Small survey and drainage firms have to look inside silted culverts, along muddy banks and over shallow ponds where wheels sink and people shouldn't walk. They need a remote-controlled, screw-propelled amphibious inspection robot with its own battery, lights and camera. It is built to order, about twelve a year. Each customer adds a sensor of his own and services the robot on site with hand tools.

Two people carry it from a van, but one may let go. On site it passes a gate, crosses debris and enters low box culverts; resetting it by hand in between is acceptable. It must hold its place when the operator presses stop, or when supply or radio fails. The camera head must also fit the buyer's other vehicles, which carry two size 15 guide rails 224 mm apart.

The maker has an assembly bench and a test tank. Foundries, moulders, machinists, printing bureaus, sheet-metal shops, composite workshops and electronics suppliers are within reach.

| Need | Target |
|---|---|
| Length | at most 900 mm |
| Site gate | 850 mm wide |
| Box culvert | 1,200 mm wide, 550 mm high |
| Clearance under the hull on open ground | at least 190 mm |
| Mass without payload | at most 18 kg |
| Payload | 2 kg |
| Speed without slip | at least 0.5 m/s |
| Bank | climb 15°; stand across it unpowered |
| Bumps while driving | twice the standing load |
| Running time, full load, lights on | 0.9 h |
| Reserve buoyancy with payload | at least 20% |
| Sealing | IP68, 1 h at 1.5 m |
| View | all round, 15° below level to 80° above; level picture on the bank |
| Lifting | whole weight on either side's grip |
| Air | 0 to 35 °C |

The designer's answer:

**Loads from mud, bank and van**

I budget 14.2 kg, but the pieces add up to about 16.5 kg, so I size for 18.5 kg with payload, or 182 N.

- Each float carries 91 N, and 182 N over a bump.
- Turning on firm ground, a flight scrubs at 102 mm radius. With an assumed friction of 0.63 that takes 91 × 0.102 × 0.63 = 5.8 N m.
- Climbing 15° adds 23.5 N of thrust per screw. At a lead of 270 mm that is 23.5 × 0.270 / 2π = 1.0 N m, so 6.8 N m in all.
- Standing across the bank asks 182 × sin 15° × 0.102 / 2 = 2.4 N m per screw.
- Water at 1.5 m presses with 15 kPa.

**One stance can't pass both gate and culvert**

Two floats stand beside a central hull, each on a 232 mm arm.

| Choice | Option | Result |
|---|---|---|
| Stance | fixed, 41° below level | 920 wide, 564 high: fails both openings |
| | fixed, 66° | 759 wide, but 623 high |
| | fixed, 16° | 475 high, but 1,016 wide |
| | **hinged, set by hand** | each opening has its setting |
| Float support | front end only | 182 N × 0.56 m = 102 N m at one clamp |
| | **both ends, on a bent tube** | 182 N × 65 mm = 12 N m at the rear clamp |
| Motor | in the hull | drive must cross the hinge and run down a wet arm |
| | in the float's bow | two 0.86 kg gearmotors, 160 mm forward, move the centre of mass 17 mm |
| | **at mid-float** | trims level, needs a long hollow axle |

A powered hinge would need 41 N m for a setting that changes only a few times per site, so I leave it out.

**Floats that carry, drive and wear**

Barrels of 150 mm with half-round caps make a float 776 mm long. The pair displaces about 25 litres. Three flights per barrel put a crest every 90 mm; a single flight would touch only every 270 mm. The hands are opposite, so opposite turning drives ahead and equal turning rolls sideways.

Flights will wear through. They are therefore hollow, and 1.5 mm of barrel wall runs on beneath them, so a holed flight doesn't flood the float. Foam fills most of the barrel outside the motor's bay. The barrel is located at its bow; a 6 mm gap at the stern takes its growth, about 565 × 0.0001 × 40 K = 2.3 mm with heat, and more with water.

**Torque through a warm, sealed float**

| Axis | Needs | Has |
|---|---|---|
| Screw | 6.8 N m | 0.37 N m × 20 × 0.94 = 7 N m; 12 peak |
| Screw, unpowered | 2.4 N m | spring brake, 0.32 × 20 = 6.4 N m |
| Arm lock, 16° setting | 182 N × 0.223 m = 41 N m | two dog screws at 25 mm radius; one alone sees 1,640 N / 23.8 mm² = 69 MPa |
| Camera tilt | about 40 g, 7 mm off axis: 0.003 N m | 0.05 N m |
| Camera roll | about 25 g, 22 mm off axis: 0.005 N m | 0.04 N m |
| Camera pan | friction and twisting leads | 0.08 N m |

Each motor sits in a finned can. A floating hexagon passes torque to the barrel, while bearings carry the loads. At peak torque the thrust is 12 × 2π / 0.270 = 279 N, which a 6808 bearing on the front axle takes both ways.

Heat decides the fits at the can's end. The 58 mm bearing ring is pressed 0.04 mm into its aluminium hub and stays tight for 0.04 / (58 × 13.3 × 10⁻⁶) = 52 K. The can may run 69 K above a 20 °C bench, so the ring is also bonded in. Its inner ring slides on the can with 0.06 mm of play.

The arm is a 30 × 1 mm tube. With 182 N at one leg and no help from the clamping block, its pin holes see 182 × 277 / 471 mm³ = 107 MPa in bending. The leg's twist adds 182 × 148 / 1,278 mm³ = 21 MPa of shear; together they stay below the yield of 316, about 205 MPa. That is the nominal stress: at the holes' edges the notch lifts bending to about 3 × 182 × 277 / 639 mm³ = 237 MPa, so fatigue under repeated bumps has to be worked out with the block's help counted in, and the tube's wall thickened if it fails.

**A deck that opens but doesn't leak**

Pressure on the deck, 15 kPa × 0.44 × 0.26 m = 1.7 kN, pushes it onto its seal. The screws therefore only have to squeeze the sponge: about 280 N over six, or 47 N each. Four of them draw on keepers held by the corner latches. A folded frame keeps the deck's edge flat and an angle stiffens its middle. The 6 mm sponge is squeezed to 3.7 mm.

**A camera head on rails**

An eight-sided turret carries a lamp on every facet and a three-axis gimbal under a clear dome. It slides on the two rails and is clamped by two knobs. The payload's bracket uses four M4 holes at the rails' rear ends.

**Twelve a year: no moulds**

| Pieces | Material | Process | What it asks of the shape |
|---|---|---|---|
| Hull, barrels, caps, turret, coaming, hatch cover | PA12 | powder printed, sealed, painted | halves that fit common print beds; powder exits; O-ring seats milled |
| Clips, arm blocks, cradle, gimbal parts, dome ring | PA12 | powder printed | split or open forms |
| Deck | ASA, 2.5 mm | laser cut | flat |
| Frame, members, beam, tray, plates, handle strips, keepers, lamp brackets, seal shields | 5052, 1.2 to 6 mm | laser, some folded | open corners |
| Hinge bases, lugs, arm plates | 6061 | milled | few set-ups |
| Can, axle, hubs, rear support | 6061 | turned, some milled | round about the float's axis |
| Seal track, stub axle | 420 | turned, hardened, ground | lead cones for seal lips |
| Drive dog | 316 hexagon | turned, broached | keyed bore |
| Arm tube | 316 | bent | R90 bends |
| Handles | 6061 rod | bent, aged | straight, tapped feet |
| Gaskets | silicone sponge | laser cut | constant thickness |
| Buoyancy filling | polyurethane | poured | an open end |
| Boards | FR4 | etched, placed | standoff holes |

Bought are the gearmotors with brakes, bearings, seals, drivers, radio, battery, lamps, dome, camera, gimbal motors, rails, latches and connectors.

**Cables that unplug**

Each drive cable has a plug at both ends. It loops past the hinge, follows the tube in three slit clips and enters the front cap. Leads to the deck have service loops, so the deck can stand beside the hull while connected. The stop button opens the supply of the drive contactor's coil; the contactor drops and both brakes fall. The controller opens the coil too when the radio link is lost, and without supply the brakes fall by themselves.

**Building and opening it**

1. Pour the foam, screw in the drive hub with its bonded ring, join the barrel halves and slide the closed drive in from the bow.
2. Add the rear hub and support, plug in the motor, then fit the caps, tube, block and lugs.
3. Brace and bond the hull; fit hinge bases, handles with their strips, latches, cradle and tray.
4. Lay on the deck, push in the latches and tighten six screws.
5. Add turret and arms, then the battery through its hatch.

Removing the pivots, lock screws and stop screws and unplugging one cable frees an arm with its float. On site this takes only hex keys and a 13 mm spanner; whether the pressed and bonded bearings may wait for a workshop is a question for the buyer.

**Against the brief**

| Target | Verdict |
|---|---|
| Length 900 | met, 776 |
| Gate 850 | met, 759 at 66° |
| Culvert 1,200 × 550 | met, 1,016 × 475 at 16° |
| Clearance 190 | met under the hull, 220 at 41°; beside it the arm blocks hang down to about 169 |
| Mass 18 kg | met, about 16.5; over my own budget |
| Payload 2 kg | met, with its centre midway between the rails: the loads above include it, and a bump puts 2 × 20 / 4 = 10 N on each M4 hole if the centre also lies midway between the holes lengthwise |
| Speed 0.5 m/s | met at the pack's nominal 21.6 V, 2.5 turns/s × 0.270 = 0.68, and on a nearly flat pack, where the winding still takes 14 W / 6.6 A = 2.1 V: 0.68 × 15.9 / 19.5 = 0.55. A lead of 232 mm would just miss there, with 0.47. Turning and climbing take 5.8 + 1.0 = 6.8 of the 7 N m, on an assumed friction and without the seals' drag, so that torque is to be measured; if it comes out above 7 N m, a stronger gearmotor is needed; perhaps 0.3 m/s in wet sand |
| Bank 15° | brakes met, 6.4 N m against 2.4; the ground's grip, standing or climbing, to be tested |
| Bumps | a vertical bump asks 41 N m of the hinge at the 16° setting, all that it is rated for, so the hinge must be proved at that load before release, though one lock screw alone sees only 1,640 N / 23.8 mm² = 69 MPa; the arm tube's fatigue at its pin holes is still to be worked out, side blows and the printed parts to be tested |
| 0.9 h | 378 Wh / 330 W = 1.14 h with a new, warm pack, of which cold and age together may take 21%, still to be tested at 0 °C. A pack of 302 Wh would be 20 mm lower and 0.3 kg lighter, but its 0.92 h would leave no reserve for either |
| Buoyancy 20% | met, 25 / 18.5 gives 35% |
| IP68 | to be tested, once the deck sheet's stress and sag under 1.7 kN are worked out |
| Holding on stop, lost supply or lost radio | brakes fall in all three cases, if stop is pressed on the deck; for a stop on the operator's remote, which isn't in the model yet, the controller must open the coil too; to be tested |
| View | angles met: all round, −20° to 90°, roll ±30°; antennas and turret cable cross the view astern, so a clear view all round stays open: both must be kept below the camera's line of sight at 15° below level, or the buyer asked whether the gaps will do |
| Lifting | to be tested: for the jolt when one carrier lets go, each grip must pass twice the weight, 2 × 182 = 364 N. The handles' 16 mm screws pass 9 mm of wall, washer and strip, so 7 mm of thread holds each foot; the jolt pulls each screw with 182 × 31 / 4 = 1,400 N, or 1,400 / 14.2 mm² = 99 MPa besides its preload; the tightening torque must keep both below the yield of 316. Behind the printed wall a 2 mm strip joins each handle's feet and spreads their pull further than 18 mm washers would; the wall itself is to be tested |
| Air 35 °C | to be tested: the can may run 54 K above it on dry land, 69 K above a 20 °C bench; the 58 mm ring's press alone would let go at 52 K, so its bond must hold it |
| Camera head on size 15 rails | met, 224 apart |

The highest setting, 9° above level, leaves 31 mm of clearance, puts the hull in the water and would ask 42 N m over a bump. It is for floating only.

design.py (build123d, millimetres) builds the pieces and their assembly, and ends with product, the parts list, where each made piece names the folder of its shop programs. Its other words: bodies: what moves as one, the first standing still; joins: how the copies of a body hold; joints: a tree, each at 0 in the pose drawn; stops: copies that meet at the end of a range; couples: gears, screws, belts and cables; cables: drawn only; order: each copy with the way it comes from, and how far; show: about six seconds of the product at work; carries: the load of its use; yearly: how many are made in a year; spec: the ratings, loads, sizes and flows of such a product; drives: what moves each axis; tools: tool points with their payload. Part 1 of 5:

FILE: design.py
"""Screw-propelled amphibious inspection robot. The bow points to -x; the left side is -y."""

from functools import cache
from math import atan, cos, degrees, radians, sin, tan

from build123d import *


LEFT, RIGHT = SIDES = (-1, 1)
FRONT, REAR = ENDS = (-1, 1)
CLEAR = {2: 2.4, 2.5: 2.9, 3: 3.4, 4: 4.5, 5: 5.5}  # holes for screws
SUNK = {3: 6.8, 4: 9.1, 5: 11.3}  # countersinks for ISO 10642
LEAD_IN, BORE_LEAD_IN = 0.5, 0.3
WALL, CAP_WALL = 2, 1.6  # of the printed shells, and of the caps, which foam backs

# Screw floats. Along a float, sizes count from its middle.
BARREL_R, BARREL_END = 75, 282.5
FLIGHT_R, FLIGHT_LEAD, FLIGHT_STARTS, FLIGHT_RUN_OUT = 102, 270, 3, 35
FLIGHT_TIP, FLIGHT_FLANK, FLIGHT_BLEND, FLIGHT_ROOT = 1.2, (82, 6), (77.4, 8.2), (74.5, 12)  # radius and half width
FLIGHT_HOLLOW, FLIGHT_HOLLOW_END = [(74.5, 7.5), (78.5, 4.7), (95, 0.6)], 250  # the barrel's wall runs on under it, so a worn flight lets no water into the float
FLIGHT_PLUG_D, FLIGHT_PLUG_HEAD, FLIGHT_PLUG_AT = 7, (11.5, 2.3), 240  # the powder is blown out from the joint face to this hole, which is then plugged
FLIGHT_PHASE = {LEFT: 120, RIGHT: 133}  # a crest at mid-length, from +y toward +z
SPIGOT_LENGTH, GLUE_GAP = 14, 0.3  # each barrel is two bonded halves
BARREL_KEY, BARREL_KEY_LENGTH, BARREL_KEY_PLAY = 4, 6, 0.2  # three keys centre the halves and bring their flights in line
RECESS_R, END_WALL_FACE, END_WALL = 54.5, 258, 4
INSERT_BOSS_D, INSERT_BOSS, INSERT_HOLE = 11, 12.5, 10  # round the blind holes of the barrel's M4 inserts
BULKHEAD_FACE, BULKHEAD_BOSS_D, BULKHEAD_BOSS, BULKHEAD_RIB, BULKHEAD_POCKET = 95, 47, 5, 10, (25, 3)  # closes the rear half
BOW_FOAM_END, BOW_FOAM_BORE, STERN_FOAM_END = 95, 76, 225  # foam leaves only the motor's bay empty
CAP_CENTRE, CAP_WELL_FLOOR, CAP_CABLE_HOLE, CAP_CABLE_AT = 313, 50, 6.4, 291
CAP_GAP = {FRONT: 1.5, REAR: 6}  # the barrel is located at the bow; the rear gap takes its growth with heat and water, and all tolerances
CAP_WELL = {FRONT: (48, 312), REAR: (40, 315)}  # diameter and place
CAP_BOLT_PITCH, CAP_BOLT_SEAT, CAP_BOLT_RECESS_D = 21, 55, 14
CAP_LIP_R, CAP_LIP_END, CAP_SLEEVE = 53, 277, (5.2, 8)  # labyrinth, and the sleeves through which the bolts squeeze the head

# Drive. The gearmotor lies at mid-float, so that the robot floats level; a hollow axle carries it from the front cap.
HUB_FLANGE_D, HUB_FLANGE, HUB_D, HUB_PILOT, HUB_PCD = 104, 3, 74, 2.5, 94
HUB_FACE, HUB_END, HUB_WEB_D, HUB_BOSS_D, HUB_NOSE_D = 264, 242, 48.5, 58, 60
HUB_RING, RING_GROOVE = (78, 2.5), (3.5, 2)  # O-ring, bore and cord; width and depth of its groove, which is milled with its face after printing
MAIN_BEARING, MAIN_BEARING_AT, MAIN_PRESS = (40, 52, 7), 245, 0.03  # ISO 15 size 6808; its outer ring turns under the load, so it is pressed into the hub
NOSE_BEARING, NOSE_BEARING_PLAY = (45, 58, 7), 2  # ISO 15 size 6809; it slides on the can's journal
NOSE_PRESS, REAR_PRESS = 0.04, 0.02  # the nose bearing's outer ring is also bonded, as the can's heat may loosen its press
NOSE_CLIP = (53.6, 59.6, 0.8)  # light spiral ring for a 58 bore
MAIN_SEAL, MAIN_SEAL_AT = (43, 55, 7), 256  # DIN 3760
TRACK_END, TRACK_PRESS, SEAL_LEAD_ANGLE, TRACK_LEAD_D, STUB_LEAD_D = 265, 0.04, 20, 41, 12.5  # hardened sleeve under the seal; cones that lead the lips on
SHIELD = (40.2, 66, 1.5)  # covers the seal; the room behind it is packed with grease
SHAFT_CLIP, SHAFT_CLIP_LUG = (37.5, 46.3, 1.75), 6  # DIN 471 40, in the open
BORE_CLIP = (48.5, 55, 1.5)  # spiral ring for a 52 bore, which has no lugs
CIRCLIP_PLAY = 0.1
CAN_MOUTH, CAN_FLOOR, CAN_END, CAN_D, CAN_BORE, CAN_SEAT_D, CAN_SEAT, CAN_PCD = 80, -58, -72, 49, 45.5, 48, 8.5, 55  # the motor lies in heat paste
CAN_JOURNAL, CAN_JOURNAL_PLAY, CAN_FLANGE = 12, 0.06, 10  # the journal keeps its play to 100 K over the air; the load on it stands still, so its ring doesn't creep
FIN_D, FIN, FIN_PITCH, FINS = 70, 1, 10, 12
GEARHEAD_D, GEARHEAD_LENGTH, GEARHEAD_PILOT, GEARHEAD_PCD = 42, 52, 5, 35
MOTOR_D, MOTOR_LENGTH, GEAR_RATIO = 45, 75, 20
BRAKE_D, BRAKE_LENGTH, BRAKE_DISC, MOTOR_HEADER, MOTOR_HEADER_AT = 39, 14, (28, 2), (7, 12, 6), 12  # spring-applied, on the motor's tail; one keyed header for both
SHAFT_D, SHAFT_END, KEY, KEY_LENGTH, KEY_AT = 12, -96, 4, 20, -84
SHAFT_SEAL = (12, 25, 7)  # DIN 3760
DOG, DOG_LENGTH, DOG_PLAY, DOG_LEAD, DOG_SCREW_AT = 20, 23, 0.3, (18, 4), 17  # a hexagon that floats in the drive hub and passes torque alone
DRIVE_HUB_MOUTH, DRIVE_HUB_FLOOR, DRIVE_HUB_ROOM_D, DRIVE_HUB_PCD, DRIVE_HUB_PILOT = 58, 82, 53, 34, 3
DRIVE_HUB_D, DRIVE_HUB_FOOT_D, DRIVE_HUB_WALL = 62, 43, 3
HEAD_D, HEAD_SHOULDER, EARS_AT, HEAD_END, SOCKET_D, SOCKET_LEAD_IN = 39, 297, 332.5, 343, 30.1, 1
HEAD_FLATS, HEAD_FLATS_AT, HEAD_EARS, HEAD_SLIT = 36, 305, 15, 3  # each head is a slit clamp
AXLE_D, AXLE_BORE, AXLE_BORE_END, AXLE_SHOULDER, AXLE_NECK_BORE, AXLE_NECK_END = 44.5, 42, 236, (43, 4), 34, 276
LID_D, LID_FLANGE, LID_SPIGOT, LID_BORE, LID_RING = 62, 4, 8, 23, (44, 2)
LID_GROOVE_D, LID_GROOVE = 44.8, 2.65
MOTOR_SOCKET_AT, MOTOR_SOCKET_SEAT, MOTOR_SOCKET_SEAT_D = 289, 15, 19  # the socket lies inside the head's round, so that bearing, track and shield pass over it
MOTOR_SOCKET, MOTOR_SOCKET_FLANGE, MOTOR_COUPLING, MOTOR_PLUG = (16, 8), (18.5, 2), (12, 8), (14, 24)  # diameter and length; M16 x 1 body, M12 x 1 coupling
SUPPORT_END, SUPPORT_NECK_D, STUB_SEAT_D, STUB_SEAT, STUB_END, STUB_PRESS, STUB_SLIDE = 272, 34, 16, 22, 239, 0.04, 0.02  # the rear bearing slides
STUB_BORE, STUB_BORE_DEPTH, SUPPORT_WAIST = 10, 51, (24, 282, 292)
REAR_BEARING, REAR_BEARING_AT = (15, 32, 9), 246  # ISO 15 size 6002
REAR_SEAL, REAR_SEAL_AT = (15, 35, 7), 256  # DIN 3760
REAR_CLIP, REAR_CLIP_GROOVE = (31.5, 37, 1.5), 1.6  # DIN 472 35, which shuts seal and bearing in
REAR_HUB_FLANGE, REAR_HUB_BOSS_D, REAR_HUB_TAIL_D, REAR_HUB_ROOM_D, REAR_HUB_END, REAR_HUB_FLOOR = 2.5, 40, 29, 26, 231, 233
REAR_HUB_NOSE = 279  # laps over the support's neck, as a labyrinth packed with grease

# Arms. Along an arm, sizes count from its hinge.
ARM_ANGLE, ARM_REACH = 41, 232
TUBE_D, TUBE_BEND, TUBE_X, TUBE_AT = 30, 90, 315, 84
TUBE_WALL, TUBE_CHAMFER = 1, 0.4
TUBE_LEG = ARM_REACH - TUBE_AT + HEAD_D / 2
TUBE_PIN_X, TUBE_PIN_D, TUBE_PIN_LENGTH = 38, 6, 45
BLOCK_X, BLOCK_BASE, BLOCK_TIP, BLOCK_BASE_HALF, BLOCK_TIP_HALF, BLOCK_SLIT = 63, 57, 108, 34, 21, 0.6
BLOCK_RECESS, BLOCK_WALL, BLOCK_SCREW = 8, 3, (24, 22)
BLOCK_TIE_X, BLOCK_TIE_AT, BLOCK_TIE_SEAT = (24, 49), -19, 10  # screws from below that close the block on the side away from its ears
COLLAR_D, COLLAR_END, EAR_X, EAR_OUT, EAR_WIDTH, EAR_HALF = 38, 88, 78, 24.5, 16, 7
CLIP_X, CLIP_BEND_ANGLE, CLIP_WIDTH, CLIP_WALL, CLIP_WRAP, CLIP_LIP = (113, 200), 62, 12, 3, 128, 7
CLIP_SCREW_AT, CLIP_CABLE_AT, CLIP_HALF, CLIP_NUT_SEAT, CLIP_SLIT, CLIP_GRIP, DRIVE_CABLE_D = 20.5, 27, 5.5, 4, 3, 0.03, 5  # the cable is pressed in through the slit
CLIP_SPACER = (3.2, 6, 2.5)  # shorter than the slit, so the screw draws the jaws tight on the tube before they seat on it
PLATE, PLATE_NOTCH = 8, (32, 7)
PLATE_WINDOW, POCKET_CORNER = (72, 30), 8

# Hinges
HINGE_Y, HINGE_Z = 183, FLIGHT_R + ARM_REACH * sin(radians(ARM_ANGLE))
BASE_LENGTH, BASE_HEIGHT, BASE, BASE_CORNER = 166, 64, 6, 6
BASE_BOLT_X, BASE_BOLT_Z, BASE_SPARE_X, BASE_FLUTE_X, BASE_FLUTE = (18, 76), 23, 34, 43, 7
BASE_POCKET = (56, 32, 4)  # in the back
LUG, LUG_X, LUG_R, LUG_SCREW_PITCH, LUG_GROOVE, LUG_PLAY = 8, 57, BASE_HEIGHT / 2, 23, 1.5, 0.1
ARM_LUG, ARM_LUG_X, ARM_LUG_R, ARM_LUG_SCREW = 10, 47, 31, 16
PIVOT_D, PIVOT_SHOULDER, PIVOT_THREAD, PIVOT_HEAD, PIVOT_PLAY = 10, 20, (8, 13), (16, 7), 0.04  # ISO 7379: both lugs ride on the ground shoulder, and the nut seats on its end
BUSH_D, BUSH_FLANGE, THRUST_WASHER = 12, (18, 0.95), (10.2, 18, 0.8)
INDEX_R, INDEX_D, INDEX_FIRST, INDEX_STEP, INDEX_HOLES = 25, 5.7, 5, 25, 4
LOCK_D, LOCK_PITCH, LOCK_LENGTH, LOCK_DOG_D, LOCK_DOG = 8, 1.25, 16, 5.5, 4  # ISO 4028; its shoulder is tightened against the hull lug
LOCK_ANGLE = INDEX_FIRST + INDEX_STEP
ARM_RANGE = (-INDEX_STEP, (INDEX_HOLES - 2) * INDEX_STEP)  # positive lifts the float
STOP_ANGLE, STOP_THREAD = -95, 6
STOP_D, STOP_DOG, STOP_LENGTH, STOP_SLOT, STOP_SLOT_DEPTH, STOP_BACK = 4, 3, 10, 5, 3, 0.5  # ISO 4028, run down to the slot's floor and turned back by half a turn

# Hull, with heights above the floor
HULL_BOW, HULL_STERN, HULL_HALF, HULL_CORNER, HULL_BOTTOM, DECK_Z = -236, 226, 140, 35, 220, 384
HULL_KEEL = [(HULL_BOW, 300), (-172, 232), (-85, HULL_BOTTOM), (85, HULL_BOTTOM), (182, 226), (HULL_STERN, 256)]
HULL_CHINE, HULL_EDGE = 25, 5
HULL_LAP, HULL_PAD, HULL_PAD_X = 10, 5, 90  # two bonded halves
RIM, RIM_THICK, RIM_LEDGE, RIM_LIP, DECK, DECK_GAP = 11, 3, 4, (1.2, 2.7), 2.5, 0.5  # ledge and lip make the gasket's groove
DECK_GASKET, DECK_GROOVE, DECK_GASKET_WIDTH = 6, 3.7, 5  # soft closed-cell silicone sponge, squeezed down to the ledge
GASKET, GASKET_GAP = 4, 2.5  # the same sponge at hatch and turret
RIM_Z = DECK_Z - DECK - DECK_GROOVE
FRAME, FRAME_IN, FRAME_DEPTH = 1.2, 12, 20  # an aluminium frame stiffens the deck on its gasket
FRAME_WINDOWS, FRAME_WINDOW_HALF, FRAME_WINDOW_CORNER = ((-208, 0), (20, 199)), 105, 22
KEEPER, KEEPER_SHANK, KEEPER_EYE, KEEPER_WALL, KEEPER_TAP = 6, 8, (7.6, 11), 4, (12, 15)  # a draw link at each corner latch
KEEPER_DRAW, KEEPER_PLAY = 3.3, 0.3  # room to be drawn up, and to the frame's flange, which keeps it from turning
DECK_POST_IN, DECK_POST, DECK_POST_GUSSET = 18, (7.4, 9), 40  # a screw holds the deck at bow and stern too
HANDLE_D, HANDLE_X, HANDLE_Z, HANDLE_OUT, HANDLE_RISE, HANDLE_BENDS, HANDLE_WASHER = 8, 68, 320, 31, 30, (13, 16), (5.5, 18, 2)
HANDLE_RIB, HANDLE_STRIP = 26, (160, 30, 2)  # the strip backs the wall across both feet
LATCH_X, LATCH_Z, LATCH_SIZE, LATCH_BUTTON_D, LATCH_BUTTON_Z = 177, 332, (28, 86, 14), 17, -18
LATCH_SCREW_Z, LATCH_BARREL, LATCH_BOLT_D, LATCH_STROKE = (-34, 25), (14, 12), 6, 8.5  # barrel: diameter and length
SIDE_SOCKET_X, SIDE_SOCKET_Z, VENT_AT = 123, 311, (131, 257)
SOCKET_FLANGE, SOCKET_HOLE, SOCKET_SCREWS = (26, 31, 2.5), 24, [(-9.5, 12), (9.5, -12)]  # D-size panel cut-out
SOCKET_DEPTH, PLUG_LENGTH, COUPLING_D = 22, 62, 18
SOCKET_POLES = {"drive": 11, "charge": 2, "turret": 8, "payload": 4}  # no plug fits a socket of another kind
OPEN_CAP_AT, OPEN_CAP_TETHER, OPEN_CAP_RISE = (79, 43), 8, 26
FITTING_X, ANTENNA_Y, ANTENNA_RAKE, ANTENNA_SPLAY, ANTENNA_HOLE = 55, 121, 43, 6, 6.5
TURRET_SOCKET_Y, STOP_BUTTON_Y, PAYLOAD_SOCKET_Y, STOP_BUTTON_D = 52, -5, -55, 22
RAIL_Y, RAIL_X, RAIL_LENGTH, RAIL, RAIL_GROOVE, RAIL_SCREW_X = 112, -103, 270, (15, 9.5), (2.5, 0.5), (-200, -140, -65, 10)
TURRET_RANGE, PAYLOAD_X, RAIL_TAP = (-78, 30), (-4, 24), 7  # travel between the stop screws; M4 holes for a payload's bracket
CARRIAGE_X, CARRIAGE_LENGTH, CLAMP_X, CLAMP_LENGTH, CARRIAGE_WIDTH, CARRIAGE_HEIGHT = -89, 24, -127, 48, 30, 16
CARRIAGE_SCREW_Y, CARRIAGE_SCREWS, CLAMP_SCREWS, KNOB_D = 8, (-6, 6), (-18, -6, 6, 18), 26
HATCH_X, COVER_SIZE, COVER_CORNER, WING_Y, WING_SIZE = 148, (134, 274, 11), 32, 86, (28, 46, 3)
HATCH_OPENING, HATCH_GASKET_WIDTH = (90, 140), 4
COAMING_SIZE, COAMING_HEIGHT, COAMING_SKIRT, COVER_FRAME, COVER_RIB_X, WING_STUD = (112, 196), 7, 15, 11, 25, 9.5

# Inside the hull
BACKING, BACKING_SIZE = 2, (172, 62)  # the clinch nuts stand 8 from its edges, and from those of the members' flanges
BACKING_NOTCH, BACKING_WINDOW, BACKING_WINDOW_X = (22, 3), (30, 36), 42  # the notch clears the hull's lap
MEMBER, MEMBER_X, MEMBER_FLANGE, MEMBER_HEIGHT, MEMBER_SHELF = 1.5, 64, 22, 54, (19, 220)
MEMBER_HALF = HULL_HALF - HULL_PAD - BACKING
MEMBER_WINDOW_D, MEMBER_WINDOW_PITCH = 37, 48
TRAY, TRAY_Z, TRAY_FROM, TRAY_TO, TRAY_HALF = 1.2, HINGE_Z + MEMBER_HEIGHT / 2 + 5, -165, 104, 92
TRAY_SCREW_X, TRAY_SCREW_Y, TRAY_POST_X = 76, 84, -157
TRAY_WINDOWS = [((52, 80), (-38, 0)), ((44, 28), (74, 61)), ((44, 28), (74, -61))]  # size and place
BEAM, BEAM_LEG, BEAM_HALF, BEAM_HOLE = 2, 23, 120, 12  # carries the deck under water
BOARD, BOARD_CORNER, STANDOFF, BOARD_HOLE_IN = 1.6, 3, 8, 5
POWER_BOARD, POWER_BOARD_AT = (110, 84), (49, 0)  # its fuses stand at the hatch
CONTROL_BOARD, CONTROL_BOARD_AT = (80, 60), (-110, -42)
DRIVER_SIZE, DRIVER_AT, DRIVER_SCREWS = (64, 38, 18), (10, 68), (54, 28)
RADIO_SIZE, RADIO_AT, RADIO_SCREWS = (80, 56, 20), (-122, 42), (70, 46)
BATTERY_SIZE, CRADLE_Z, CRADLE_HEIGHT, CRADLE_SCREWS, STRAP = (78, 126, 94), 240, 28, (52, 148), (20, 1.2)
STRAP_X, CRADLE_CHEEK, STRAP_SLOT, BATTERY_GRIP = 20, 30, (12, 3), (16, 80, 24)  # STRAP_SLOT: below the pack's top, and height
LEAK_PROBE_SIZE, LEAK_PROBE_AT = (24, 14, 6), (-30, -105)

# Keyed connectors, from the middle of their board or unit
POWER_PORTS = {"battery": (49, 22), "left driver": (15, 33), "right driver": (28, 33), "stop": (25, -7), "charge": (8, -15), "payload": (25, -23),
               "turret": (21, -33), "radio": (-48, 20), "control": (-48, -20)}
CONTROL_PORTS = {"power": (33, 0), "radio": (-18, 24), "turret": (0, 24), "right driver": (18, 24), "left driver": (18, -24), "leak": (-18, -24)}
LAMP_PORTS = {"feed": (32, -8), "gimbal": (32, 10), "camera": (12.5, 0), **{k: (-s * x, s * 27) for k, (s, x) in enumerate((s, x) for s in (1, -1) for x in (-21, -7, 7, 21))}}
DRIVER_PORTS = {"supply": (-28, -6), "bus": (-28, 10), "motor": (28, 0)}
RADIO_PORTS = {"data": (36, -22), "left antenna": (36, -11), "supply": (36, 0), "video": (36, 11), "right antenna": (36, 22)}
GIMBAL_PORTS = {"supply": (-11, -12), "pan": (-11, 0), "roll": (-11, 12), "tilt": (11, 12)}
PORT_SIZE, XT30_PITCH, XT60_PITCH, BATTERY_PORT = (7, 10, 4), 5, 7.2, (-27, 8)  # BATTERY_PORT: place and height
SERVICE_LOOP_X = -195  # the deck's leads turn back in the bow

# Turret, with heights above its shell's foot
TURRET_X, TURRET_PLATE = -118, 1.5
TURRET_Z = DECK_Z + CARRIAGE_HEIGHT + TURRET_PLATE + GASKET_GAP
TURRET_FOOT, TURRET_CROWN, TURRET_HEIGHT, TURRET_EDGE, FACETS = 108, 88, 78, 14, 8  # foot and crown: half across flats
TURRET_LEAN = degrees(atan((TURRET_FOOT - TURRET_CROWN) / TURRET_HEIGHT))
TURRET_RIM, TURRET_RIM_HEIGHT, TURRET_EAR_AT, TURRET_EAR_D, TURRET_EAR_FOOT_D, TURRET_EAR_BLEND = 111, 4, 117, 18, 11, 6
TURRET_LID, TURRET_LID_PCD = 6, 172  # the crown is a lid, with a countersunk screw at each corner
TURRET_MOUTH, TURRET_LEDGE, TURRET_LID_BOSS_D, TURRET_LID_LIP, TURRET_LID_PLAY = 84, 2.5, 11, 1.5, 0.25
LAMP_UP, LAMP_WINDOW_D, LAMP_SCREW, LAMP_BOARD = 42, 28, 15, (38, 1.6)  # LAMP_UP: along the facet
BRACKET, BRACKET_WIDTH, BRACKET_SCREW_AT, BRACKET_TOE = 2, 38, 88, 82
TURRET_GLAND, TURRET_GLAND_RAKE, TURRET_GLAND_BOSS = (101, -28, 50), 40, (24, 18)
M12_NUT, GLAND_LIP = (12, 17, 4), 3  # the gland's nut lies in a six-sided pocket
LAMP_PCB, LAMP_PCB_AT = (76, 64), (-14, 0)
GIMBAL_DRIVER_SIZE, GIMBAL_DRIVER_AT, GIMBAL_DRIVER_SCREWS = (30, 40, 12), (50, 12), (22, 32)
DESICCANT_SIZE, DESICCANT_AT = (18, 36, 8), (-67, 0)
DOME_R, DOME_WALL, DOME_RISE, DOME_FLANGE = 52.5, 2, 29, (57, 2.5)
DOME_RING_R, DOME_RING_HEIGHT, DOME_RING_SEAT, DOME_RING_PCD, DOME_O_RING = 67, 9, 5, 123, (104, 2.5)
WELL_R, WELL_DEPTH = 48, 12
PAN_D, PAN_HEIGHT, PAN_BORE, PAN_PCD, YOKE_BASE = 32, 23, 7, 22, 3
TILT_UP, TILT_D, TILT_LENGTH, TILT_BORE, TILT_SCREW = 43, 24, 13, 4, 7
ROLL_AT, ROLL_LENGTH, ROLL_BORE, ROLL_CAP = 22, 11, 6, 4.5  # the roll motor stands behind the camera, on the yoke's post
YOKE_WIDTH, YOKE_POST, YOKE_KNEE, YOKE_TUNNEL = 14, (23, 32), (10, 21), 7  # the post leans back between the knee's two heights
ROLL_ARM, ROLL_ARM_BEND = 3, 9
CAMERA_NOSE, CAMERA_TAIL, CAMERA_HALF, CAMERA_HEIGHT, CAMERA_WALL, LENS_D = -28, 11, 14, 32, 2, 21
CAMERA_TAIL_ROUND, CAMERA_RAISE = 8, 20
PAN_RANGE, ROLL_RANGE, TILT_RANGE = (-180, 180), (-30, 30), (-20 - CAMERA_RAISE, 90 - CAMERA_RAISE)

# Cables. Along an arm a point is x, the way down from the hinge, and the height over the arm's middle plane.
CABLE_BEND, TURRET_CABLE_D, GIMBAL_LEAD_D, YOKE_LEAD = 3.7, 6.4, 2, 18.5  # CABLE_BEND: in diameters; YOKE_LEAD: over the crown
GIMBAL_LOOPS = {"pan": (42, 46), "roll": (38, 49), "tilt": (34, 52), "camera": (30, 55)}  # half width and height of each lead's service loop under the turret's lid
MOTOR_LEAD_D, MOTOR_COIL_R, MOTOR_COIL = 4, 16.5, (198, 130)  # a coil of slack in the axle, between these places
DRIVE_LOOP = [(126, 6, 63), (116, 37, 48), (70, 48, 42), (-36, 41, 44), (-74, 48, 26)]
DRIVE_SAG = (-276, 77, 0)
DRIVE_WRAP = [(21.5, 12, 139.5), (19.5, 60, 157), (19.5, 125, 164), (23.8, 176, 178)]  # round the tube's leg: radius, angle, way down
TURRET_ARCH = [(56, 52, 487), (90, 42, 521), (103, 8, 538), (83, -23, 531), (40, -27, 500)]

ON_FLOOR = (Align.CENTER, Align.CENTER, Align.MIN)
CUT = Mode.SUBTRACT


# ---------------------------------------------------------------- features that many pieces use

def polar(r, angle):
    return r * cos(radians(angle)), r * sin(radians(angle))


def circle_of(d, count, first=0):
    return [polar(d / 2, first + k * 360 / count) for k in range(count)]


def corners(size, at=(0, 0), inset=0):
    return [(at[0] + i * (size[0] / 2 - inset), at[1] + j * (size[1] / 2 - inset)) for i in (-1, 1) for j in (-1, 1)]


def rod(d, z0, z1, mode=Mode.ADD):
    with Locations((0, 0, min(z0, z1))):
        Cylinder(d / 2, abs(z1 - z0), align=ON_FLOOR, mode=mode)


def rods(places, d, z0, z1, mode=Mode.ADD):
    with Locations(*places):
        rod(d, z0, z1, mode)


def holes(places, d, z0, z1):
    rods(places, d, z0, z1, CUT)


def countersinks(places, d):
    """Countersinks for screws of size d, in the face z = 0 of each place."""
    with Locations(*places):
        Cone(CLEAR[d] / 2, SUNK[d] / 2, (SUNK[d] - CLEAR[d]) / 2, align=(Align.CENTER, Align.CENTER, Align.MAX), mode=CUT)


def lead_in(places, d, z, size):
    """Chamfers a hole's mouth, which lies at that z of each place."""
    with Locations(*places), Locations((0, 0, z)):
        Cone(d / 2 - size, d / 2 + size, 2 * size, align=(Align.CENTER, Align.CENTER, Align.MAX), mode=CUT)


def slab(x0, x1, y0, y1, z0, z1, mode=Mode.ADD):
    with Locations(((x0 + x1) / 2, (y0 + y1) / 2, (z0 + z1) / 2)):
        Box(abs(x1 - x0), abs(y1 - y0), abs(z1 - z0), mode=mode)


def pad(size, r, z0, z1, mode=Mode.ADD, at=(0, 0)):
    with BuildSketch(Plane.XY.offset(min(z0, z1))) as outline:
        with Locations(at):
            RectangleRounded(size[0], size[1], r)
    extrude(outline.sketch, abs(z1 - z0), mode=mode)


def turn(points, mode=Mode.ADD):
    """Revolves a half section, given as radius and height, about z."""
    with BuildSketch(Plane.XZ) as half:
        Polygon(*points, align=None)
    revolve(half.sketch, Axis.Z, mode=mode)


def groove(d, z0, z1, to):
    turn([(d / 2, z0), (to / 2, z0), (to / 2, z1), (d / 2, z1)], CUT)


def groove_bore(ring):
    return ring[0] - 0.8


def ring_groove(ring, face):
    """For an O-ring in a face that looks up."""
    groove(groove_bore(ring), face - RING_GROOVE[1], face, groove_bore(ring) + 2 * RING_GROOVE[0])


def hexagon(across, z0, z1, mode=Mode.ADD):
    with BuildSketch(Plane.XY.offset(z0)) as outline:
        RegularPolygon(across / 2, 6, major_radius=False)
    extrude(outline.sketch, z1 - z0, mode=mode)


def seat(origin, z, x):
    return Plane(origin, x, z).location


FLIP = Rot(180, 0, 0)
TO_X, TO_Y = Rot(0, 90, 0), Rot(-90, 0, 0)  # these turn z onto x and onto y


# ---------------------------------------------------------------- floats

def flight_section(size):
    """The section of a flight in a plane through the axis, shrunk toward its root to that share of its size."""
    foot = FLIGHT_ROOT[0] - 1
    upper = [(foot + (r - foot) * size, w * size) for r, w in ((FLIGHT_R, FLIGHT_TIP), FLIGHT_FLANK, FLIGHT_BLEND, FLIGHT_ROOT, (foot, FLIGHT_ROOT[1]))]
    lower = [(r, -w) for r, w in upper]
    with BuildSketch(Plane.XZ) as section:
        with BuildLine():
            Polyline(lower[1], lower[0], upper[0], upper[1])
            ThreePointArc(*upper[1:4])
            Polyline(upper[3], upper[4], lower[4], lower[3])
            ThreePointArc(*lower[3:0:-1])
        make_face()
    return section.sketch


@cache
def flight(hand):
    """One flight, which runs out toward the barrel's end."""
    first, full, count = -20, BARREL_END - 2 - FLIGHT_RUN_OUT, 6
    with BuildPart() as run:
        with BuildLine() as path:
            Helix(FLIGHT_LEAD, full - first, BARREL_R, lefthand=hand < 0)
        sweep(flight_section(1), path=path.line, is_frenet=True)
    with BuildPart() as p:
        add(along_helix(hand, first) * run.part)
        split(bisect_by=Plane.XY)
        loft([along_helix(hand, full + FLIGHT_RUN_OUT * k / count) * flight_section(1 - 0.96 * (k / count) ** 2) for k in range(count + 1)])
    return p.part


@cache
def flight_hollow(hand):
    first = -20
    with BuildPart() as swept:
        with BuildLine() as path:
            Helix(FLIGHT_LEAD, FLIGHT_HOLLOW_END - first, BARREL_R, lefthand=hand < 0)
        with BuildSketch(Plane.XZ):
            Polygon(*[(r, -w) for r, w in FLIGHT_HOLLOW], *FLIGHT_HOLLOW[::-1], align=None)
        sweep(path=path.line, is_frenet=True)
    return along_helix(hand, first) * swept.part


def flight_plugs(hand):
    """On the barrel's inside, under the blind end of each flight's hollow: z points outward."""
    return [Rot(0, 0, k * 360 / FLIGHT_STARTS) * along_helix(hand, FLIGHT_PLUG_AT) * Pos(BARREL_R - WALL, 0, 0) * TO_X for k in range(FLIGHT_STARTS)]


def along_helix(hand, z):
    return Pos(0, 0, z) * Rot(0, 0, hand * 360 * z / FLIGHT_LEAD)


def barrel_room(start):
    """The half section of a barrel's inside, from that place to its end."""
    inner, floor = BARREL_R - WALL, END_WALL_FACE - END_WALL
    return [(0, start), (inner, start), (inner, BARREL_END - WALL), (RECESS_R + WALL, BARREL_END - WALL), (RECESS_R + WALL, floor), (0, floor)]


@cache
def barrel_shell(hand):
    """Half a barrel from its middle to its end wall, which takes a hub on an O-ring."""
    floor = END_WALL_FACE - END_WALL
    with BuildPart() as p:
        rod(2 * BARREL_R, 0, BARREL_END)
        with PolarLocations(0, FLIGHT_STARTS):
            add(flight(hand))
        turn(barrel_room(-1), CUT)
        with PolarLocations(0, FLIGHT_STARTS):
            add(flight_hollow(hand), mode=CUT)
        holes(flight_plugs(hand), FLIGHT_PLUG_D, -1, WALL)
        rod(2 * RECESS_R, END_WALL_FACE, BARREL_END, CUT)
        bore = HUB_D / 2 + 0.2
        turn([(0, floor), (bore, floor), (bore, END_WALL_FACE - LEAD_IN), (bore + LEAD_IN, END_WALL_FACE), (0, END_WALL_FACE)], CUT)
        ring_groove(HUB_RING, END_WALL_FACE)
        rods(circle_of(HUB_PCD, 6), INSERT_BOSS_D, END_WALL_FACE - INSERT_BOSS, floor)
        holes(circle_of(HUB_PCD, 6), 5, END_WALL_FACE - INSERT_HOLE, END_WALL_FACE)
    return p.part


BARREL_KEYS = [Rot(0, 0, (k + 0.5) * 360 / FLIGHT_STARTS) for k in range(FLIGHT_STARTS)]


def make_front_barrel(hand):
    """hand: 1 is a right-hand helix, for the left float."""
    inner, slot, root = BARREL_R - WALL, (BARREL_KEY + BARREL_KEY_PLAY) / 2, BARREL_KEY_LENGTH + 0.5 - SPIGOT_LENGTH
    with BuildPart() as notch:
        with BuildSketch(Plane.YZ.offset(inner - 2 * WALL)):
            flank = [(slot + 1.5, -SPIGOT_LENGTH), (slot, 2 - SPIGOT_LENGTH), (slot, root)]
            Polygon(*flank, *[(-y, z) for y, z in flank[::-1]], align=None)
        extrude(amount=2 * WALL)
    with BuildPart() as p:
        add(barrel_shell(hand))
        outside, inside = inner - GLUE_GAP, inner - WALL
        turn([(inside, -SPIGOT_LENGTH), (outside - 1, -SPIGOT_LENGTH), (outside, 1 - SPIGOT_LENGTH), (outside, 0), (inner + 1, 0), (inner + 1, 8), (inside, 4)])
        with Locations(*BARREL_KEYS):
            add(notch.part, mode=CUT)
    return p.part


DRIVE_HUB_SCREWS = circle_of(DRIVE_HUB_PCD, 4, 45)


def make_rear_barrel(hand):
    inner, rim = BARREL_R - WALL, BULKHEAD_FACE - DRIVE_HUB_PILOT
    with BuildPart() as bulkhead:
        rod(2 * inner + 2, BULKHEAD_FACE, BULKHEAD_FACE + WALL)
        rod(BULKHEAD_BOSS_D, rim, BULKHEAD_FACE + BULKHEAD_BOSS)
        rods(DRIVE_HUB_SCREWS, INSERT_BOSS_D, BULKHEAD_FACE, BULKHEAD_FACE + INSERT_BOSS)
        with PolarLocations(0, 6):  # the ribs also stir the air round the motor can
            slab(BULKHEAD_BOSS_D / 2 - 1, inner - 4, -1, 1, BULKHEAD_FACE - BULKHEAD_RIB, BULKHEAD_FACE)
        turned(chamfered(steps(rim, DRIVE_HUB_FOOT_D + 0.4, BULKHEAD_FACE, BULKHEAD_POCKET[0], BULKHEAD_FACE + BULKHEAD_POCKET[1]), 0, True, 0), CUT)
        holes(DRIVE_HUB_SCREWS, 5, BULKHEAD_FACE, BULKHEAD_FACE + INSERT_HOLE)
    with BuildPart() as p:
        add(barrel_shell(hand))
        add(bulkhead.part)
        with Locations(*BARREL_KEYS):
            slab(inner - WALL, inner + 1, -BARREL_KEY / 2, BARREL_KEY / 2, SPIGOT_LENGTH - BARREL_KEY_LENGTH, SPIGOT_LENGTH + 2)
    return p.part


def make_flight_plug():
    """The resin spreads behind its hole, so that water in the flight presses it onto the hollow's floor."""
    d, top = FLIGHT_PLUG_HEAD
    with BuildPart() as p:
        rod(d, 0, top)
        holes([Pos(0, 0, WALL - BARREL_R) * TO_X], 2 * FLIGHT_HOLLOW[0][0], -d, d)
        rod(FLIGHT_PLUG_D, 0, top)
    return p.part


def make_foam_core():
    """Poured through the hub's bore onto the bulkhead, with the empty half upright."""
    with BuildPart() as p:
        rod(2 * (BARREL_R - WALL), BULKHEAD_FACE + WALL, STERN_FOAM_END)
        rod(BULKHEAD_BOSS_D, BULKHEAD_FACE, BULKHEAD_FACE + BULKHEAD_BOSS, CUT)
        holes(DRIVE_HUB_SCREWS, INSERT_BOSS_D, BULKHEAD_FACE, BULKHEAD_FACE + INSERT_BOSS)
    return p.part


def make_bow_foam():
    """Poured onto the end wall, round a waxed core that plugs the hub's bore and keeps the drive's way free."""
    with BuildPart() as p:
        turn(barrel_room(BOW_FOAM_END))
        rod(BOW_FOAM_BORE, BOW_FOAM_END, BARREL_END, CUT)
        holes(circle_of(HUB_PCD, 6), INSERT_BOSS_D, END_WALL_FACE - INSERT_BOSS, END_WALL_FACE)
    return p.part


# A cap has its origin at the centre of its sphere; x points up the arm.

CAP_NECK, CAP_FLATS, CAP_TUBE, CAP_NOSE = (at - CAP_CENTRE for at in (HEAD_SHOULDER + 2, HEAD_FLATS_AT + 0.5, TUBE_X, HEAD_END + 0.5))
CAP_RIM = {way: BARREL_END + gap - CAP_CENTRE for way, gap in CAP_GAP.items()}
CAP_ACROSS = [Pos(0, 0, CAP_TUBE + k * CAP_BOLT_PITCH) * TO_Y for k in (0, 1)]
CAP_BOSS_D = HEAD_D + 2 * WALL + 0.4
up_cap = lambda at: [Pos(0, 0, at - CAP_CENTRE) * TO_X]


def bullet(r, z):
    with BuildPart() as p:
        with BuildSketch(Plane.XZ):
            with BuildLine():
                Polyline((0, r), (0, z), (r, z), (r, 0))
                ThreePointArc((r, 0), polar(r, 45), (0, r))
            make_face()
        revolve(axis=Axis.Z)
    return p.part


@cache
def cap_room(way):
    well_d, well_at = CAP_WELL[way]
    with BuildPart() as p:
        add(bullet(BARREL_R - CAP_WALL, CAP_RIM[way] + WALL))
        rod(CAP_BOSS_D, CAP_NECK, CAP_NOSE + WALL, CUT)
        holes(CAP_ACROSS, CAP_BOLT_RECESS_D + 2 * CAP_WALL, CAP_BOLT_SEAT - 3, BARREL_R)
        holes(CAP_ACROSS, CAP_BOLT_RECESS_D + 2 * CAP_WALL, 3 - CAP_BOLT_SEAT, -BARREL_R)
        holes(CAP_ACROSS, CAP_SLEEVE[1] + 2 * CAP_WALL, -BARREL_R, BARREL_R)
        holes(up_cap(well_at), well_d + 2 * WALL + 1, CAP_WELL_FLOOR - WALL, BARREL_R)
        slab(-BARREL_R, HEAD_D / 3, -CAP_WALL / 2, CAP_WALL / 2, CAP_TUBE, BARREL_R, CUT)  # rib
    return p.part


def make_cap(way):
    """The well has a floor that closes round tube and cable, so that no grit falls through to the hub. The cable's plug passes the tube's hole."""
    rim, (well_d, well_at), lip = CAP_RIM[way], CAP_WELL[way], CAP_LIP_END - CAP_CENTRE
    with BuildPart() as pocket:  # its flats clock the cap on the head
        rod(HEAD_D + 0.4, CAP_NECK - 1, CAP_NOSE)
        for s in SIDES:
            slab(-HEAD_D, HEAD_D, s * (HEAD_FLATS / 2 + 0.2), s * HEAD_D, CAP_FLATS, CAP_NOSE, CUT)
    with BuildPart() as p:
        add(bullet(BARREL_R, rim))
        add(cap_room(way), mode=CUT)
        rod(2 * CAP_LIP_R, lip, rim)
        rod(2 * (CAP_LIP_R - WALL), lip, rim + WALL, CUT)
        add(pocket.part, mode=CUT)
        turned([(HEAD_D / 2 + 1.2, CAP_NECK - 0.3), (HEAD_D / 2 - 0.2, CAP_NECK + 1.1)], CUT)  # lead-in
        holes(up_cap(well_at), well_d, CAP_WELL_FLOOR, BARREL_R + 1)
        holes(up_cap(TUBE_X), TUBE_D + 0.6, -HEAD_D / 2 - 0.6, CAP_WELL_FLOOR)
        lead_in(up_cap(TUBE_X), TUBE_D + 0.6, CAP_WELL_FLOOR, SOCKET_LEAD_IN)
        if way == FRONT:
            holes(up_cap(CAP_CABLE_AT), CAP_CABLE_HOLE, CAP_WELL_FLOOR - WALL, CAP_WELL_FLOOR)
            slab(CAP_WELL_FLOOR - WALL, CAP_WELL_FLOOR, -DRIVE_CABLE_D / 2, DRIVE_CABLE_D / 2, CAP_CABLE_AT - CAP_CENTRE, CAP_TUBE, CUT)
        holes(CAP_ACROSS, CAP_SLEEVE[1] + 0.3, -BARREL_R, BARREL_R)
        for s in SIDES:  # the washers bear on the sleeves, just clear of the nylon
            holes(CAP_ACROSS, CAP_BOLT_RECESS_D, s * (CAP_BOLT_SEAT - 0.2), s * (BARREL_R + 1))
    return p.part


def make_cap_foam(way):
    """Poured up to the rim round a core, which keeps the way of the head, the tube and the plug free."""
    with BuildPart() as p:
        add(cap_room(way))
        rod(CAP_BOSS_D + 1, CAP_RIM[way], CAP_NECK + 1, CUT)
        holes(up_cap(TUBE_X), TUBE_D + 1, -HEAD_D / 2 - 0.6, BARREL_R)
        if way == FRONT:
            slab(0, CAP_WELL_FLOOR, -MOTOR_SOCKET_SEAT_D / 2 - 2, MOTOR_SOCKET_SEAT_D / 2 + 2, CAP_RIM[way], CAP_TUBE, CUT)
    return p.part


# Half sections of the turned pieces, as radius and height, from the piece's end that is nearest the float's middle

def broken(points, *sharp):
    """The outline with a lead-in chamfer at the corners numbered."""
    out = []
    for k, point in enumerate(points):
        if k in sharp:
            out += [tuple(Vector(point) + (Vector(points[(k + way) % len(points)]) - Vector(point)).normalized() * LEAD_IN)[:2] for way in (-1, 1)]
        else:
            out.append(point)
    return out


def steps(*stations):
    """Height, diameter, height, ... as the corners of a stepped outline; ends with a height."""
    return [point for z0, d, z1 in zip(stations[::2], stations[1::2], stations[2::2]) for point in ((d / 2, z0), (d / 2, z1))]


def chamfered(outline, origin, inner, *sharp):
    """A stepped outline about its own origin, with chamfers at the corners numbered."""
    far = 1000 if inner else 0
    points = [(far, outline[0][1]), *outline, (far, outline[-1][1])]
    return [(r, z - origin) for r, z in broken(points, *(k + 1 for k in sharp))[1:-1]]


def lead_cone(d, small):
    """The length of the cone that leads a seal's lip from the small diameter up to its track."""
    return (d - small) / 2 / tan(radians(SEAL_LEAD_ANGLE))


def track_section(stock=0):
    """Outside and bore of the seal's sleeve, with stock a side for grinding."""
    r, bore = MAIN_SEAL[0] / 2, (MAIN_BEARING[0] - TRACK_PRESS) / 2 - stock
    outside = [(r + stock, 0), (r + stock, TRACK_LENGTH - lead_cone(2 * (r + stock), TRACK_LEAD_D)), (TRACK_LEAD_D / 2, TRACK_LENGTH)]
    return outside, [(bore + stock + BORE_LEAD_IN, 0), (bore, stock + BORE_LEAD_IN), (bore, TRACK_LENGTH)]


def stub_outside(stock=0):
    track, pressed = REAR_BEARING[0] - STUB_SLIDE + 2 * stock, STUB_SEAT_D + STUB_PRESS + 2 * stock
    shoulder, end, edge = SUPPORT_END - STUB_END, SUPPORT_END + STUB_SEAT - STUB_END, LEAD_IN + stock
    return [(STUB_LEAD_D / 2, 0), (track / 2, lead_cone(track, STUB_LEAD_D)), (track / 2, shoulder), (pressed / 2, shoulder), (pressed / 2, end - edge), (pressed / 2 - edge, end)]


MAIN_BEARING_TO = MAIN_BEARING_AT + MAIN_BEARING[2]
TRACK_LENGTH, SHAFT_CLIP_AT = TRACK_END - MAIN_BEARING_TO, TRACK_END + SHIELD[2]
CAN_SHOULDER, CAN_NECK = CAN_END + CAN_JOURNAL, CAN_MOUTH - CAN_FLANGE
FIN_FIRST = CAN_NECK - FINS * FIN_PITCH
CAN_OUTSIDE = chamfered(steps(CAN_END, NOSE_BEARING[0] - CAN_JOURNAL_PLAY, CAN_SHOULDER, CAN_D, FIN_FIRST, FIN_D, CAN_NECK - FIN, LID_D, CAN_MOUTH), CAN_END, False, 0, 7)
CAN_INSIDE = chamfered(steps(CAN_END, SHAFT_SEAL[1], CAN_FLOOR, CAN_BORE, CAN_MOUTH - CAN_SEAT, CAN_SEAT_D, CAN_MOUTH), CAN_END, True, 0, 5)
FIN_GROOVES = [(CAN_D, z + FIN, z + FIN_PITCH) for z in (FIN_FIRST - CAN_END + k * FIN_PITCH for k in range(FINS))]
LID_SCREWS = circle_of(CAN_PCD, 6, 30)
AXLE_FOOT = CAN_MOUTH - LID_SPIGOT
AXLE_OUTSIDE = chamfered(steps(AXLE_FOOT, CAN_SEAT_D - 0.06, CAN_MOUTH, LID_D, CAN_MOUTH + LID_FLANGE, AXLE_D, MAIN_BEARING_AT - AXLE_SHOULDER[1], AXLE_SHOULDER[0], MAIN_BEARING_AT,
                               MAIN_BEARING[0], SHAFT_CLIP_AT + 6, HEAD_D, HEAD_END), AXLE_FOOT, False, 0, 2, 3, 11)
AXLE_OUTSIDE[-3] = (HEAD_D / 2, AXLE_OUTSIDE[-3][1] + 2)  # a cone leads bearing and sleeve onto their seat
AXLE_INSIDE = chamfered(steps(AXLE_FOOT, AXLE_BORE, AXLE_BORE_END, AXLE_NECK_BORE, AXLE_NECK_END, LID_BORE, HEAD_SHOULDER), AXLE_FOOT, True)
AXLE_GROOVE = (LID_GROOVE_D, (LID_SPIGOT - LID_GROOVE) / 2, (LID_SPIGOT + LID_GROOVE) / 2)
AXLE_CLIP_GROOVE = (SHAFT_CLIP[0], SHAFT_CLIP_AT - AXLE_FOOT, SHAFT_CLIP_AT + SHAFT_CLIP[2] + CIRCLIP_PLAY - AXLE_FOOT)
SUPPORT_OUTSIDE = chamfered(steps(SUPPORT_END, SUPPORT_NECK_D, HEAD_SHOULDER - 2, HEAD_D, HEAD_END), SUPPORT_END, False, 0, 2, 3)
SUPPORT_GROOVE = (SUPPORT_WAIST[0], *(at - SUPPORT_END for at in SUPPORT_WAIST[1:]))
SUPPORT_INSIDE = chamfered(steps(SUPPORT_END, STUB_SEAT_D, SUPPORT_END + STUB_SEAT), SUPPORT_END, True, 0)
HUB_OUTSIDE = chamfered(steps(HUB_END, HUB_BOSS_D, END_WALL_FACE - HUB_PILOT, HUB_D, END_WALL_FACE, HUB_FLANGE_D, END_WALL_FACE + HUB_FLANGE, HUB_NOSE_D, HUB_FACE), HUB_END, False, 0, 2, 4, 5, 7)
HUB_INSIDE = chamfered(steps(HUB_END, HUB_WEB_D, MAIN_BEARING_AT, MAIN_BEARING[1] - MAIN_PRESS, MAIN_SEAL_AT, MAIN_SEAL[1], HUB_FACE), HUB_END, True, 3, 5)
HUB_GROOVE = (BORE_CLIP[1], MAIN_BEARING_TO - HUB_END, MAIN_BEARING_TO + BORE_CLIP[2] + CIRCLIP_PLAY - HUB_END)
REAR_HUB_FACE = END_WALL_FACE + REAR_HUB_FLANGE
REAR_HUB_OUTSIDE = chamfered(steps(REAR_HUB_END, REAR_HUB_TAIL_D, REAR_BEARING_AT - 2, REAR_HUB_BOSS_D, END_WALL_FACE - HUB_PILOT, HUB_D, END_WALL_FACE, HUB_FLANGE_D, REAR_HUB_FACE,
                                   REAR_HUB_BOSS_D, REAR_HUB_NOSE), REAR_HUB_END, False, 0, 2, 4, 6, 7, 9)
REAR_HUB_INSIDE = chamfered(steps(REAR_HUB_FLOOR, REAR_HUB_ROOM_D, REAR_BEARING_AT, REAR_BEARING[1] - REAR_PRESS, REAR_SEAL_AT, REAR_SEAL[1], REAR_HUB_NOSE), REAR_HUB_END, True, 3, 5)
REAR_CLIP_AT = REAR_SEAL_AT + REAR_SEAL[2]

REAR_HUB_GROOVE = (REAR_CLIP[1], REAR_CLIP_AT - REAR_HUB_END, REAR_CLIP_AT + REAR_CLIP_GROOVE - REAR_HUB_END)
NOSE_BEARING_AT = NOSE_BEARING_PLAY - CAN_SHOULDER  # this and the drive hub's sizes count toward the stern
NOSE_BEARING_TO = NOSE_BEARING_AT + NOSE_BEARING[2]
DRIVE_HUB_CUP, DRIVE_HUB_DEPTH, DRIVE_HUB_LENGTH = (at - DRIVE_HUB_MOUTH for at in (NOSE_BEARING_TO + 2, DRIVE_HUB_FLOOR, BULKHEAD_FACE))
DRIVE_HUB_OUTSIDE = chamfered([*steps(0, DRIVE_HUB_D, DRIVE_HUB_CUP), (DRIVE_HUB_ROOM_D / 2 + DRIVE_HUB_WALL, DRIVE_HUB_CUP),
                               *steps(DRIVE_HUB_DEPTH + DRIVE_HUB_WALL + 1, DRIVE_HUB_FOOT_D, DRIVE_HUB_LENGTH)], 0, False, 0, 4)
DRIVE_HUB_INSIDE = chamfered(steps(DRIVE_HUB_MOUTH, NOSE_BEARING[1] - NOSE_PRESS, NOSE_BEARING_TO, DRIVE_HUB_ROOM_D, NOSE_BEARING_TO + 2), DRIVE_HUB_MOUTH, True, 0)
DRIVE_HUB_INSIDE += [(DRIVE_HUB_FOOT_D / 2, DRIVE_HUB_DEPTH), (DOG / 2 + 2.5, DRIVE_HUB_DEPTH), (DOG / 2, DRIVE_HUB_DEPTH + 1.5), (DOG / 2, DRIVE_HUB_LENGTH)]
DRIVE_HUB_GROOVE = (NOSE_CLIP[1], NOSE_BEARING_AT - NOSE_CLIP[2] - CIRCLIP_PLAY - DRIVE_HUB_MOUTH, NOSE_BEARING_AT - DRIVE_HUB_MOUTH)
DOG_OUTSIDE = [(DOG_LEAD[0] / 2, 0), (DOG * 0.6, DOG_LEAD[1]), (DOG * 0.6, DOG_LENGTH)]
KEYWAY_TO = SHAFT_D / 2 + 1.8  # DIN 6885 for a 12 shaft


def turned(outline, mode=Mode.ADD):
    turn([(0, outline[0][1]), *outline, (0, outline[-1][1])], mode)


def tapped(places, d, depth, drilled):
    """Blind threads, down from z = 0 of each place, with the tap drill's hole below them."""
    core = d - {3: 0.5, 4: 0.7, 5: 0.8}[d]
    holes(places, d, -depth, 0)
    holes(places, core, -drilled + 0.3 * core, 0)
    with Locations(*places), Locations((0, 0, -drilled)):
        Cone(0, core / 2, 0.3 * core, align=ON_FLOOR, mode=CUT)


def head_clamp(foot):
    """The socket for the arm tube, slit from the nose. One bolt crosses the tube, the other draws the two ears together."""
    socket, end = Pos(0, 0, TUBE_X - foot) * TO_X, HEAD_END - foot
    holes([socket], SOCKET_D, -HEAD_D, HEAD_D)
    lead_in([socket], SOCKET_D, HEAD_D / 2, SOCKET_LEAD_IN)
    for s in SIDES:
        slab(-HEAD_D, HEAD_D, s * HEAD_FLATS / 2, s * HEAD_D, HEAD_FLATS_AT - foot, end, CUT)
        slab(s * HEAD_EARS / 2, s * HEAD_D, -HEAD_D, HEAD_D, EARS_AT - foot, end, CUT)
    slab(-HEAD_D, HEAD_D, -HEAD_SLIT / 2, HEAD_SLIT / 2, TUBE_X - foot, end, CUT)
    holes([Pos(0, 0, TUBE_X + k * CAP_BOLT_PITCH - foot) * TO_Y for k in (0, 1)], CLEAR[5], -HEAD_D, HEAD_D)


def make_motor_can():
    with BuildPart() as p:
        turned(CAN_OUTSIDE)
        turned(CAN_INSIDE, CUT)
        for fin_groove in FIN_GROOVES:
            groove(*fin_groove, FIN_D + 1)
        holes(LID_SCREWS, 3, CAN_NECK - CAN_END, CAN_MOUTH - CAN_END)
        holes(circle_of(GEARHEAD_PCD, 4, 45), CLEAR[4], 0, CAN_FLOOR - CAN_END)
    return p.part


def make_front_axle():
    socket = Pos(0, 0, MOTOR_SOCKET_AT - AXLE_FOOT) * TO_X
    with BuildPart() as p:
        turned(AXLE_OUTSIDE)
        turned(AXLE_INSIDE, CUT)
        groove(*AXLE_GROOVE, LID_D)
        groove(*AXLE_CLIP_GROOVE, LID_D)
        head_clamp(AXLE_FOOT)
        holes([socket], MOTOR_SOCKET_SEAT_D, MOTOR_SOCKET_SEAT, HEAD_D)
        holes([socket], MOTOR_SOCKET[0], 0, HEAD_D)  # M16 x 1 for the motor's socket
        holes(LID_SCREWS, CLEAR[3], LID_SPIGOT, LID_SPIGOT + LID_FLANGE)
    return p.part


def make_rear_support():
    with BuildPart() as p:
        turned(SUPPORT_OUTSIDE)
        turned(SUPPORT_INSIDE, CUT)
        groove(*SUPPORT_GROOVE, HEAD_D)
        head_clamp(SUPPORT_END)
    return p.part


def make_stub_axle():
    with BuildPart() as p:
        turned(stub_outside())
        turn([(0, 0), (STUB_BORE / 2, 0), (STUB_BORE / 2, STUB_BORE_DEPTH - 0.3 * STUB_BORE), (0, STUB_BORE_DEPTH)], CUT)
    return p.part


def make_seal_track():
    outside, bore = track_section()
    with BuildPart() as p:
        turned(outside)
        turned(bore, CUT)
    return p.part


def make_front_hub():
    with BuildPart() as p:
        turned(HUB_OUTSIDE)
        turned(HUB_INSIDE, CUT)
        groove(*HUB_GROOVE, HUB_WEB_D)
        holes(circle_of(HUB_PCD, 6), CLEAR[4], 0, HUB_FACE - HUB_END)
    return p.part


def make_rear_hub():
    with BuildPart() as p:
        turned(REAR_HUB_OUTSIDE)
        turned(REAR_HUB_INSIDE, CUT)
        groove(*REAR_HUB_GROOVE, REAR_HUB_ROOM_D)
        holes(circle_of(HUB_PCD, 6), CLEAR[4], 0, REAR_HUB_FACE - REAR_HUB_END)
    return p.part


def make_drive_hub():
    """Carries the bearing that centres the can's end, between a shoulder and a ring, and is turned by the dog."""
    with BuildPart() as p:
        turned(DRIVE_HUB_OUTSIDE)
        turned(DRIVE_HUB_INSIDE, CUT)
        groove(*DRIVE_HUB_GROOVE, DRIVE_HUB_ROOM_D)
        hexagon(DOG + DOG_PLAY, 0, DRIVE_HUB_LENGTH, CUT)
        holes(DRIVE_HUB_SCREWS, CLEAR[4], 0, DRIVE_HUB_LENGTH)
    return p.part


def make_drive_dog():
    """Origin at its tip, which is turned to a cone to find the hub."""
    with BuildPart() as p:
        hexagon(DOG, 0, DOG_LENGTH)
        turned(DOG_OUTSIDE, Mode.INTERSECT)
        turned([(SHAFT_D / 2, 0), (SHAFT_D / 2, DOG_LENGTH - LEAD_IN), (SHAFT_D / 2 + LEAD_IN, DOG_LENGTH)], CUT)
        slab(0, KEYWAY_TO, -KEY / 2, KEY / 2, 0, DOG_LENGTH, CUT)
        holes([Pos(0, 0, DOG_SCREW_AT) * TO_Y], 4, 0, DOG)
    return p.part


# The gearmotor's four parts have their origin on its mounting face; the shaft points to -z.

MOTOR_BACK = GEARHEAD_LENGTH + MOTOR_LENGTH
BRAKE_BACK, BRAKE_DISC_AT = MOTOR_BACK + BRAKE_LENGTH, MOTOR_BACK + 2


def make_gearmotor_case():
    with BuildPart() as p:
        turned(steps(-GEARHEAD_PILOT, SHAFT_SEAL[1] - 0.04, 0, GEARHEAD_D, GEARHEAD_LENGTH, MOTOR_D, MOTOR_BACK))
        turned(steps(-GEARHEAD_PILOT, SHAFT_D + 0.04, 14, 34, GEARHEAD_LENGTH - 6, 6.06, GEARHEAD_LENGTH + 6, 23, MOTOR_BACK - 12, 6.06, MOTOR_BACK), CUT)
        holes(circle_of(GEARHEAD_PCD, 4, 45), 4, 0, 10)
    return p.part


def make_gearmotor_brake():
    """Springs pinch the rotor's disc until the coil is fed."""
    with BuildPart() as p:
        turned(chamfered(steps(MOTOR_BACK, BRAKE_D, BRAKE_BACK), 0, False, 1))
        turned(steps(MOTOR_BACK, 6.06, BRAKE_DISC_AT - 0.1, BRAKE_DISC[0] + 1, BRAKE_DISC_AT + BRAKE_DISC[1] + 0.1), CUT)
        pad(MOTOR_HEADER, 1, BRAKE_BACK, BRAKE_BACK + MOTOR_HEADER[2], at=(-MOTOR_HEADER_AT, 0))
    return p.part


def make_gearmotor_rotor():
    with BuildPart() as p:
        turned(steps(32, 9, GEARHEAD_LENGTH - 6.1, 6, GEARHEAD_LENGTH + 6.1, 22, MOTOR_BACK - 12.1, 6, BRAKE_DISC_AT, BRAKE_DISC[0], BRAKE_DISC_AT + BRAKE_DISC[1]))
    return p.part


def make_gearmotor_output():
    with BuildPart() as p:
        turned(chamfered(steps(SHAFT_END - CAN_FLOOR, SHAFT_D - 0.02, 14.05, 33, GEARHEAD_LENGTH - 6.05), 0, False, 0))
        rod(9.5, 31, GEARHEAD_LENGTH, CUT)
        with BuildSketch(Plane.YZ.offset(SHAFT_D / 2 - 2.5)):
            with Locations((0, KEY_AT - CAN_FLOOR)):
                SlotOverall(KEY_LENGTH, KEY, rotation=90)
        extrude(amount=KEY, mode=CUT)
    return p.part


def make_key():
    with BuildPart() as p:
        with BuildSketch():
            SlotOverall(KEY_LENGTH, KEY)
        extrude(amount=KEY)
    return p.part
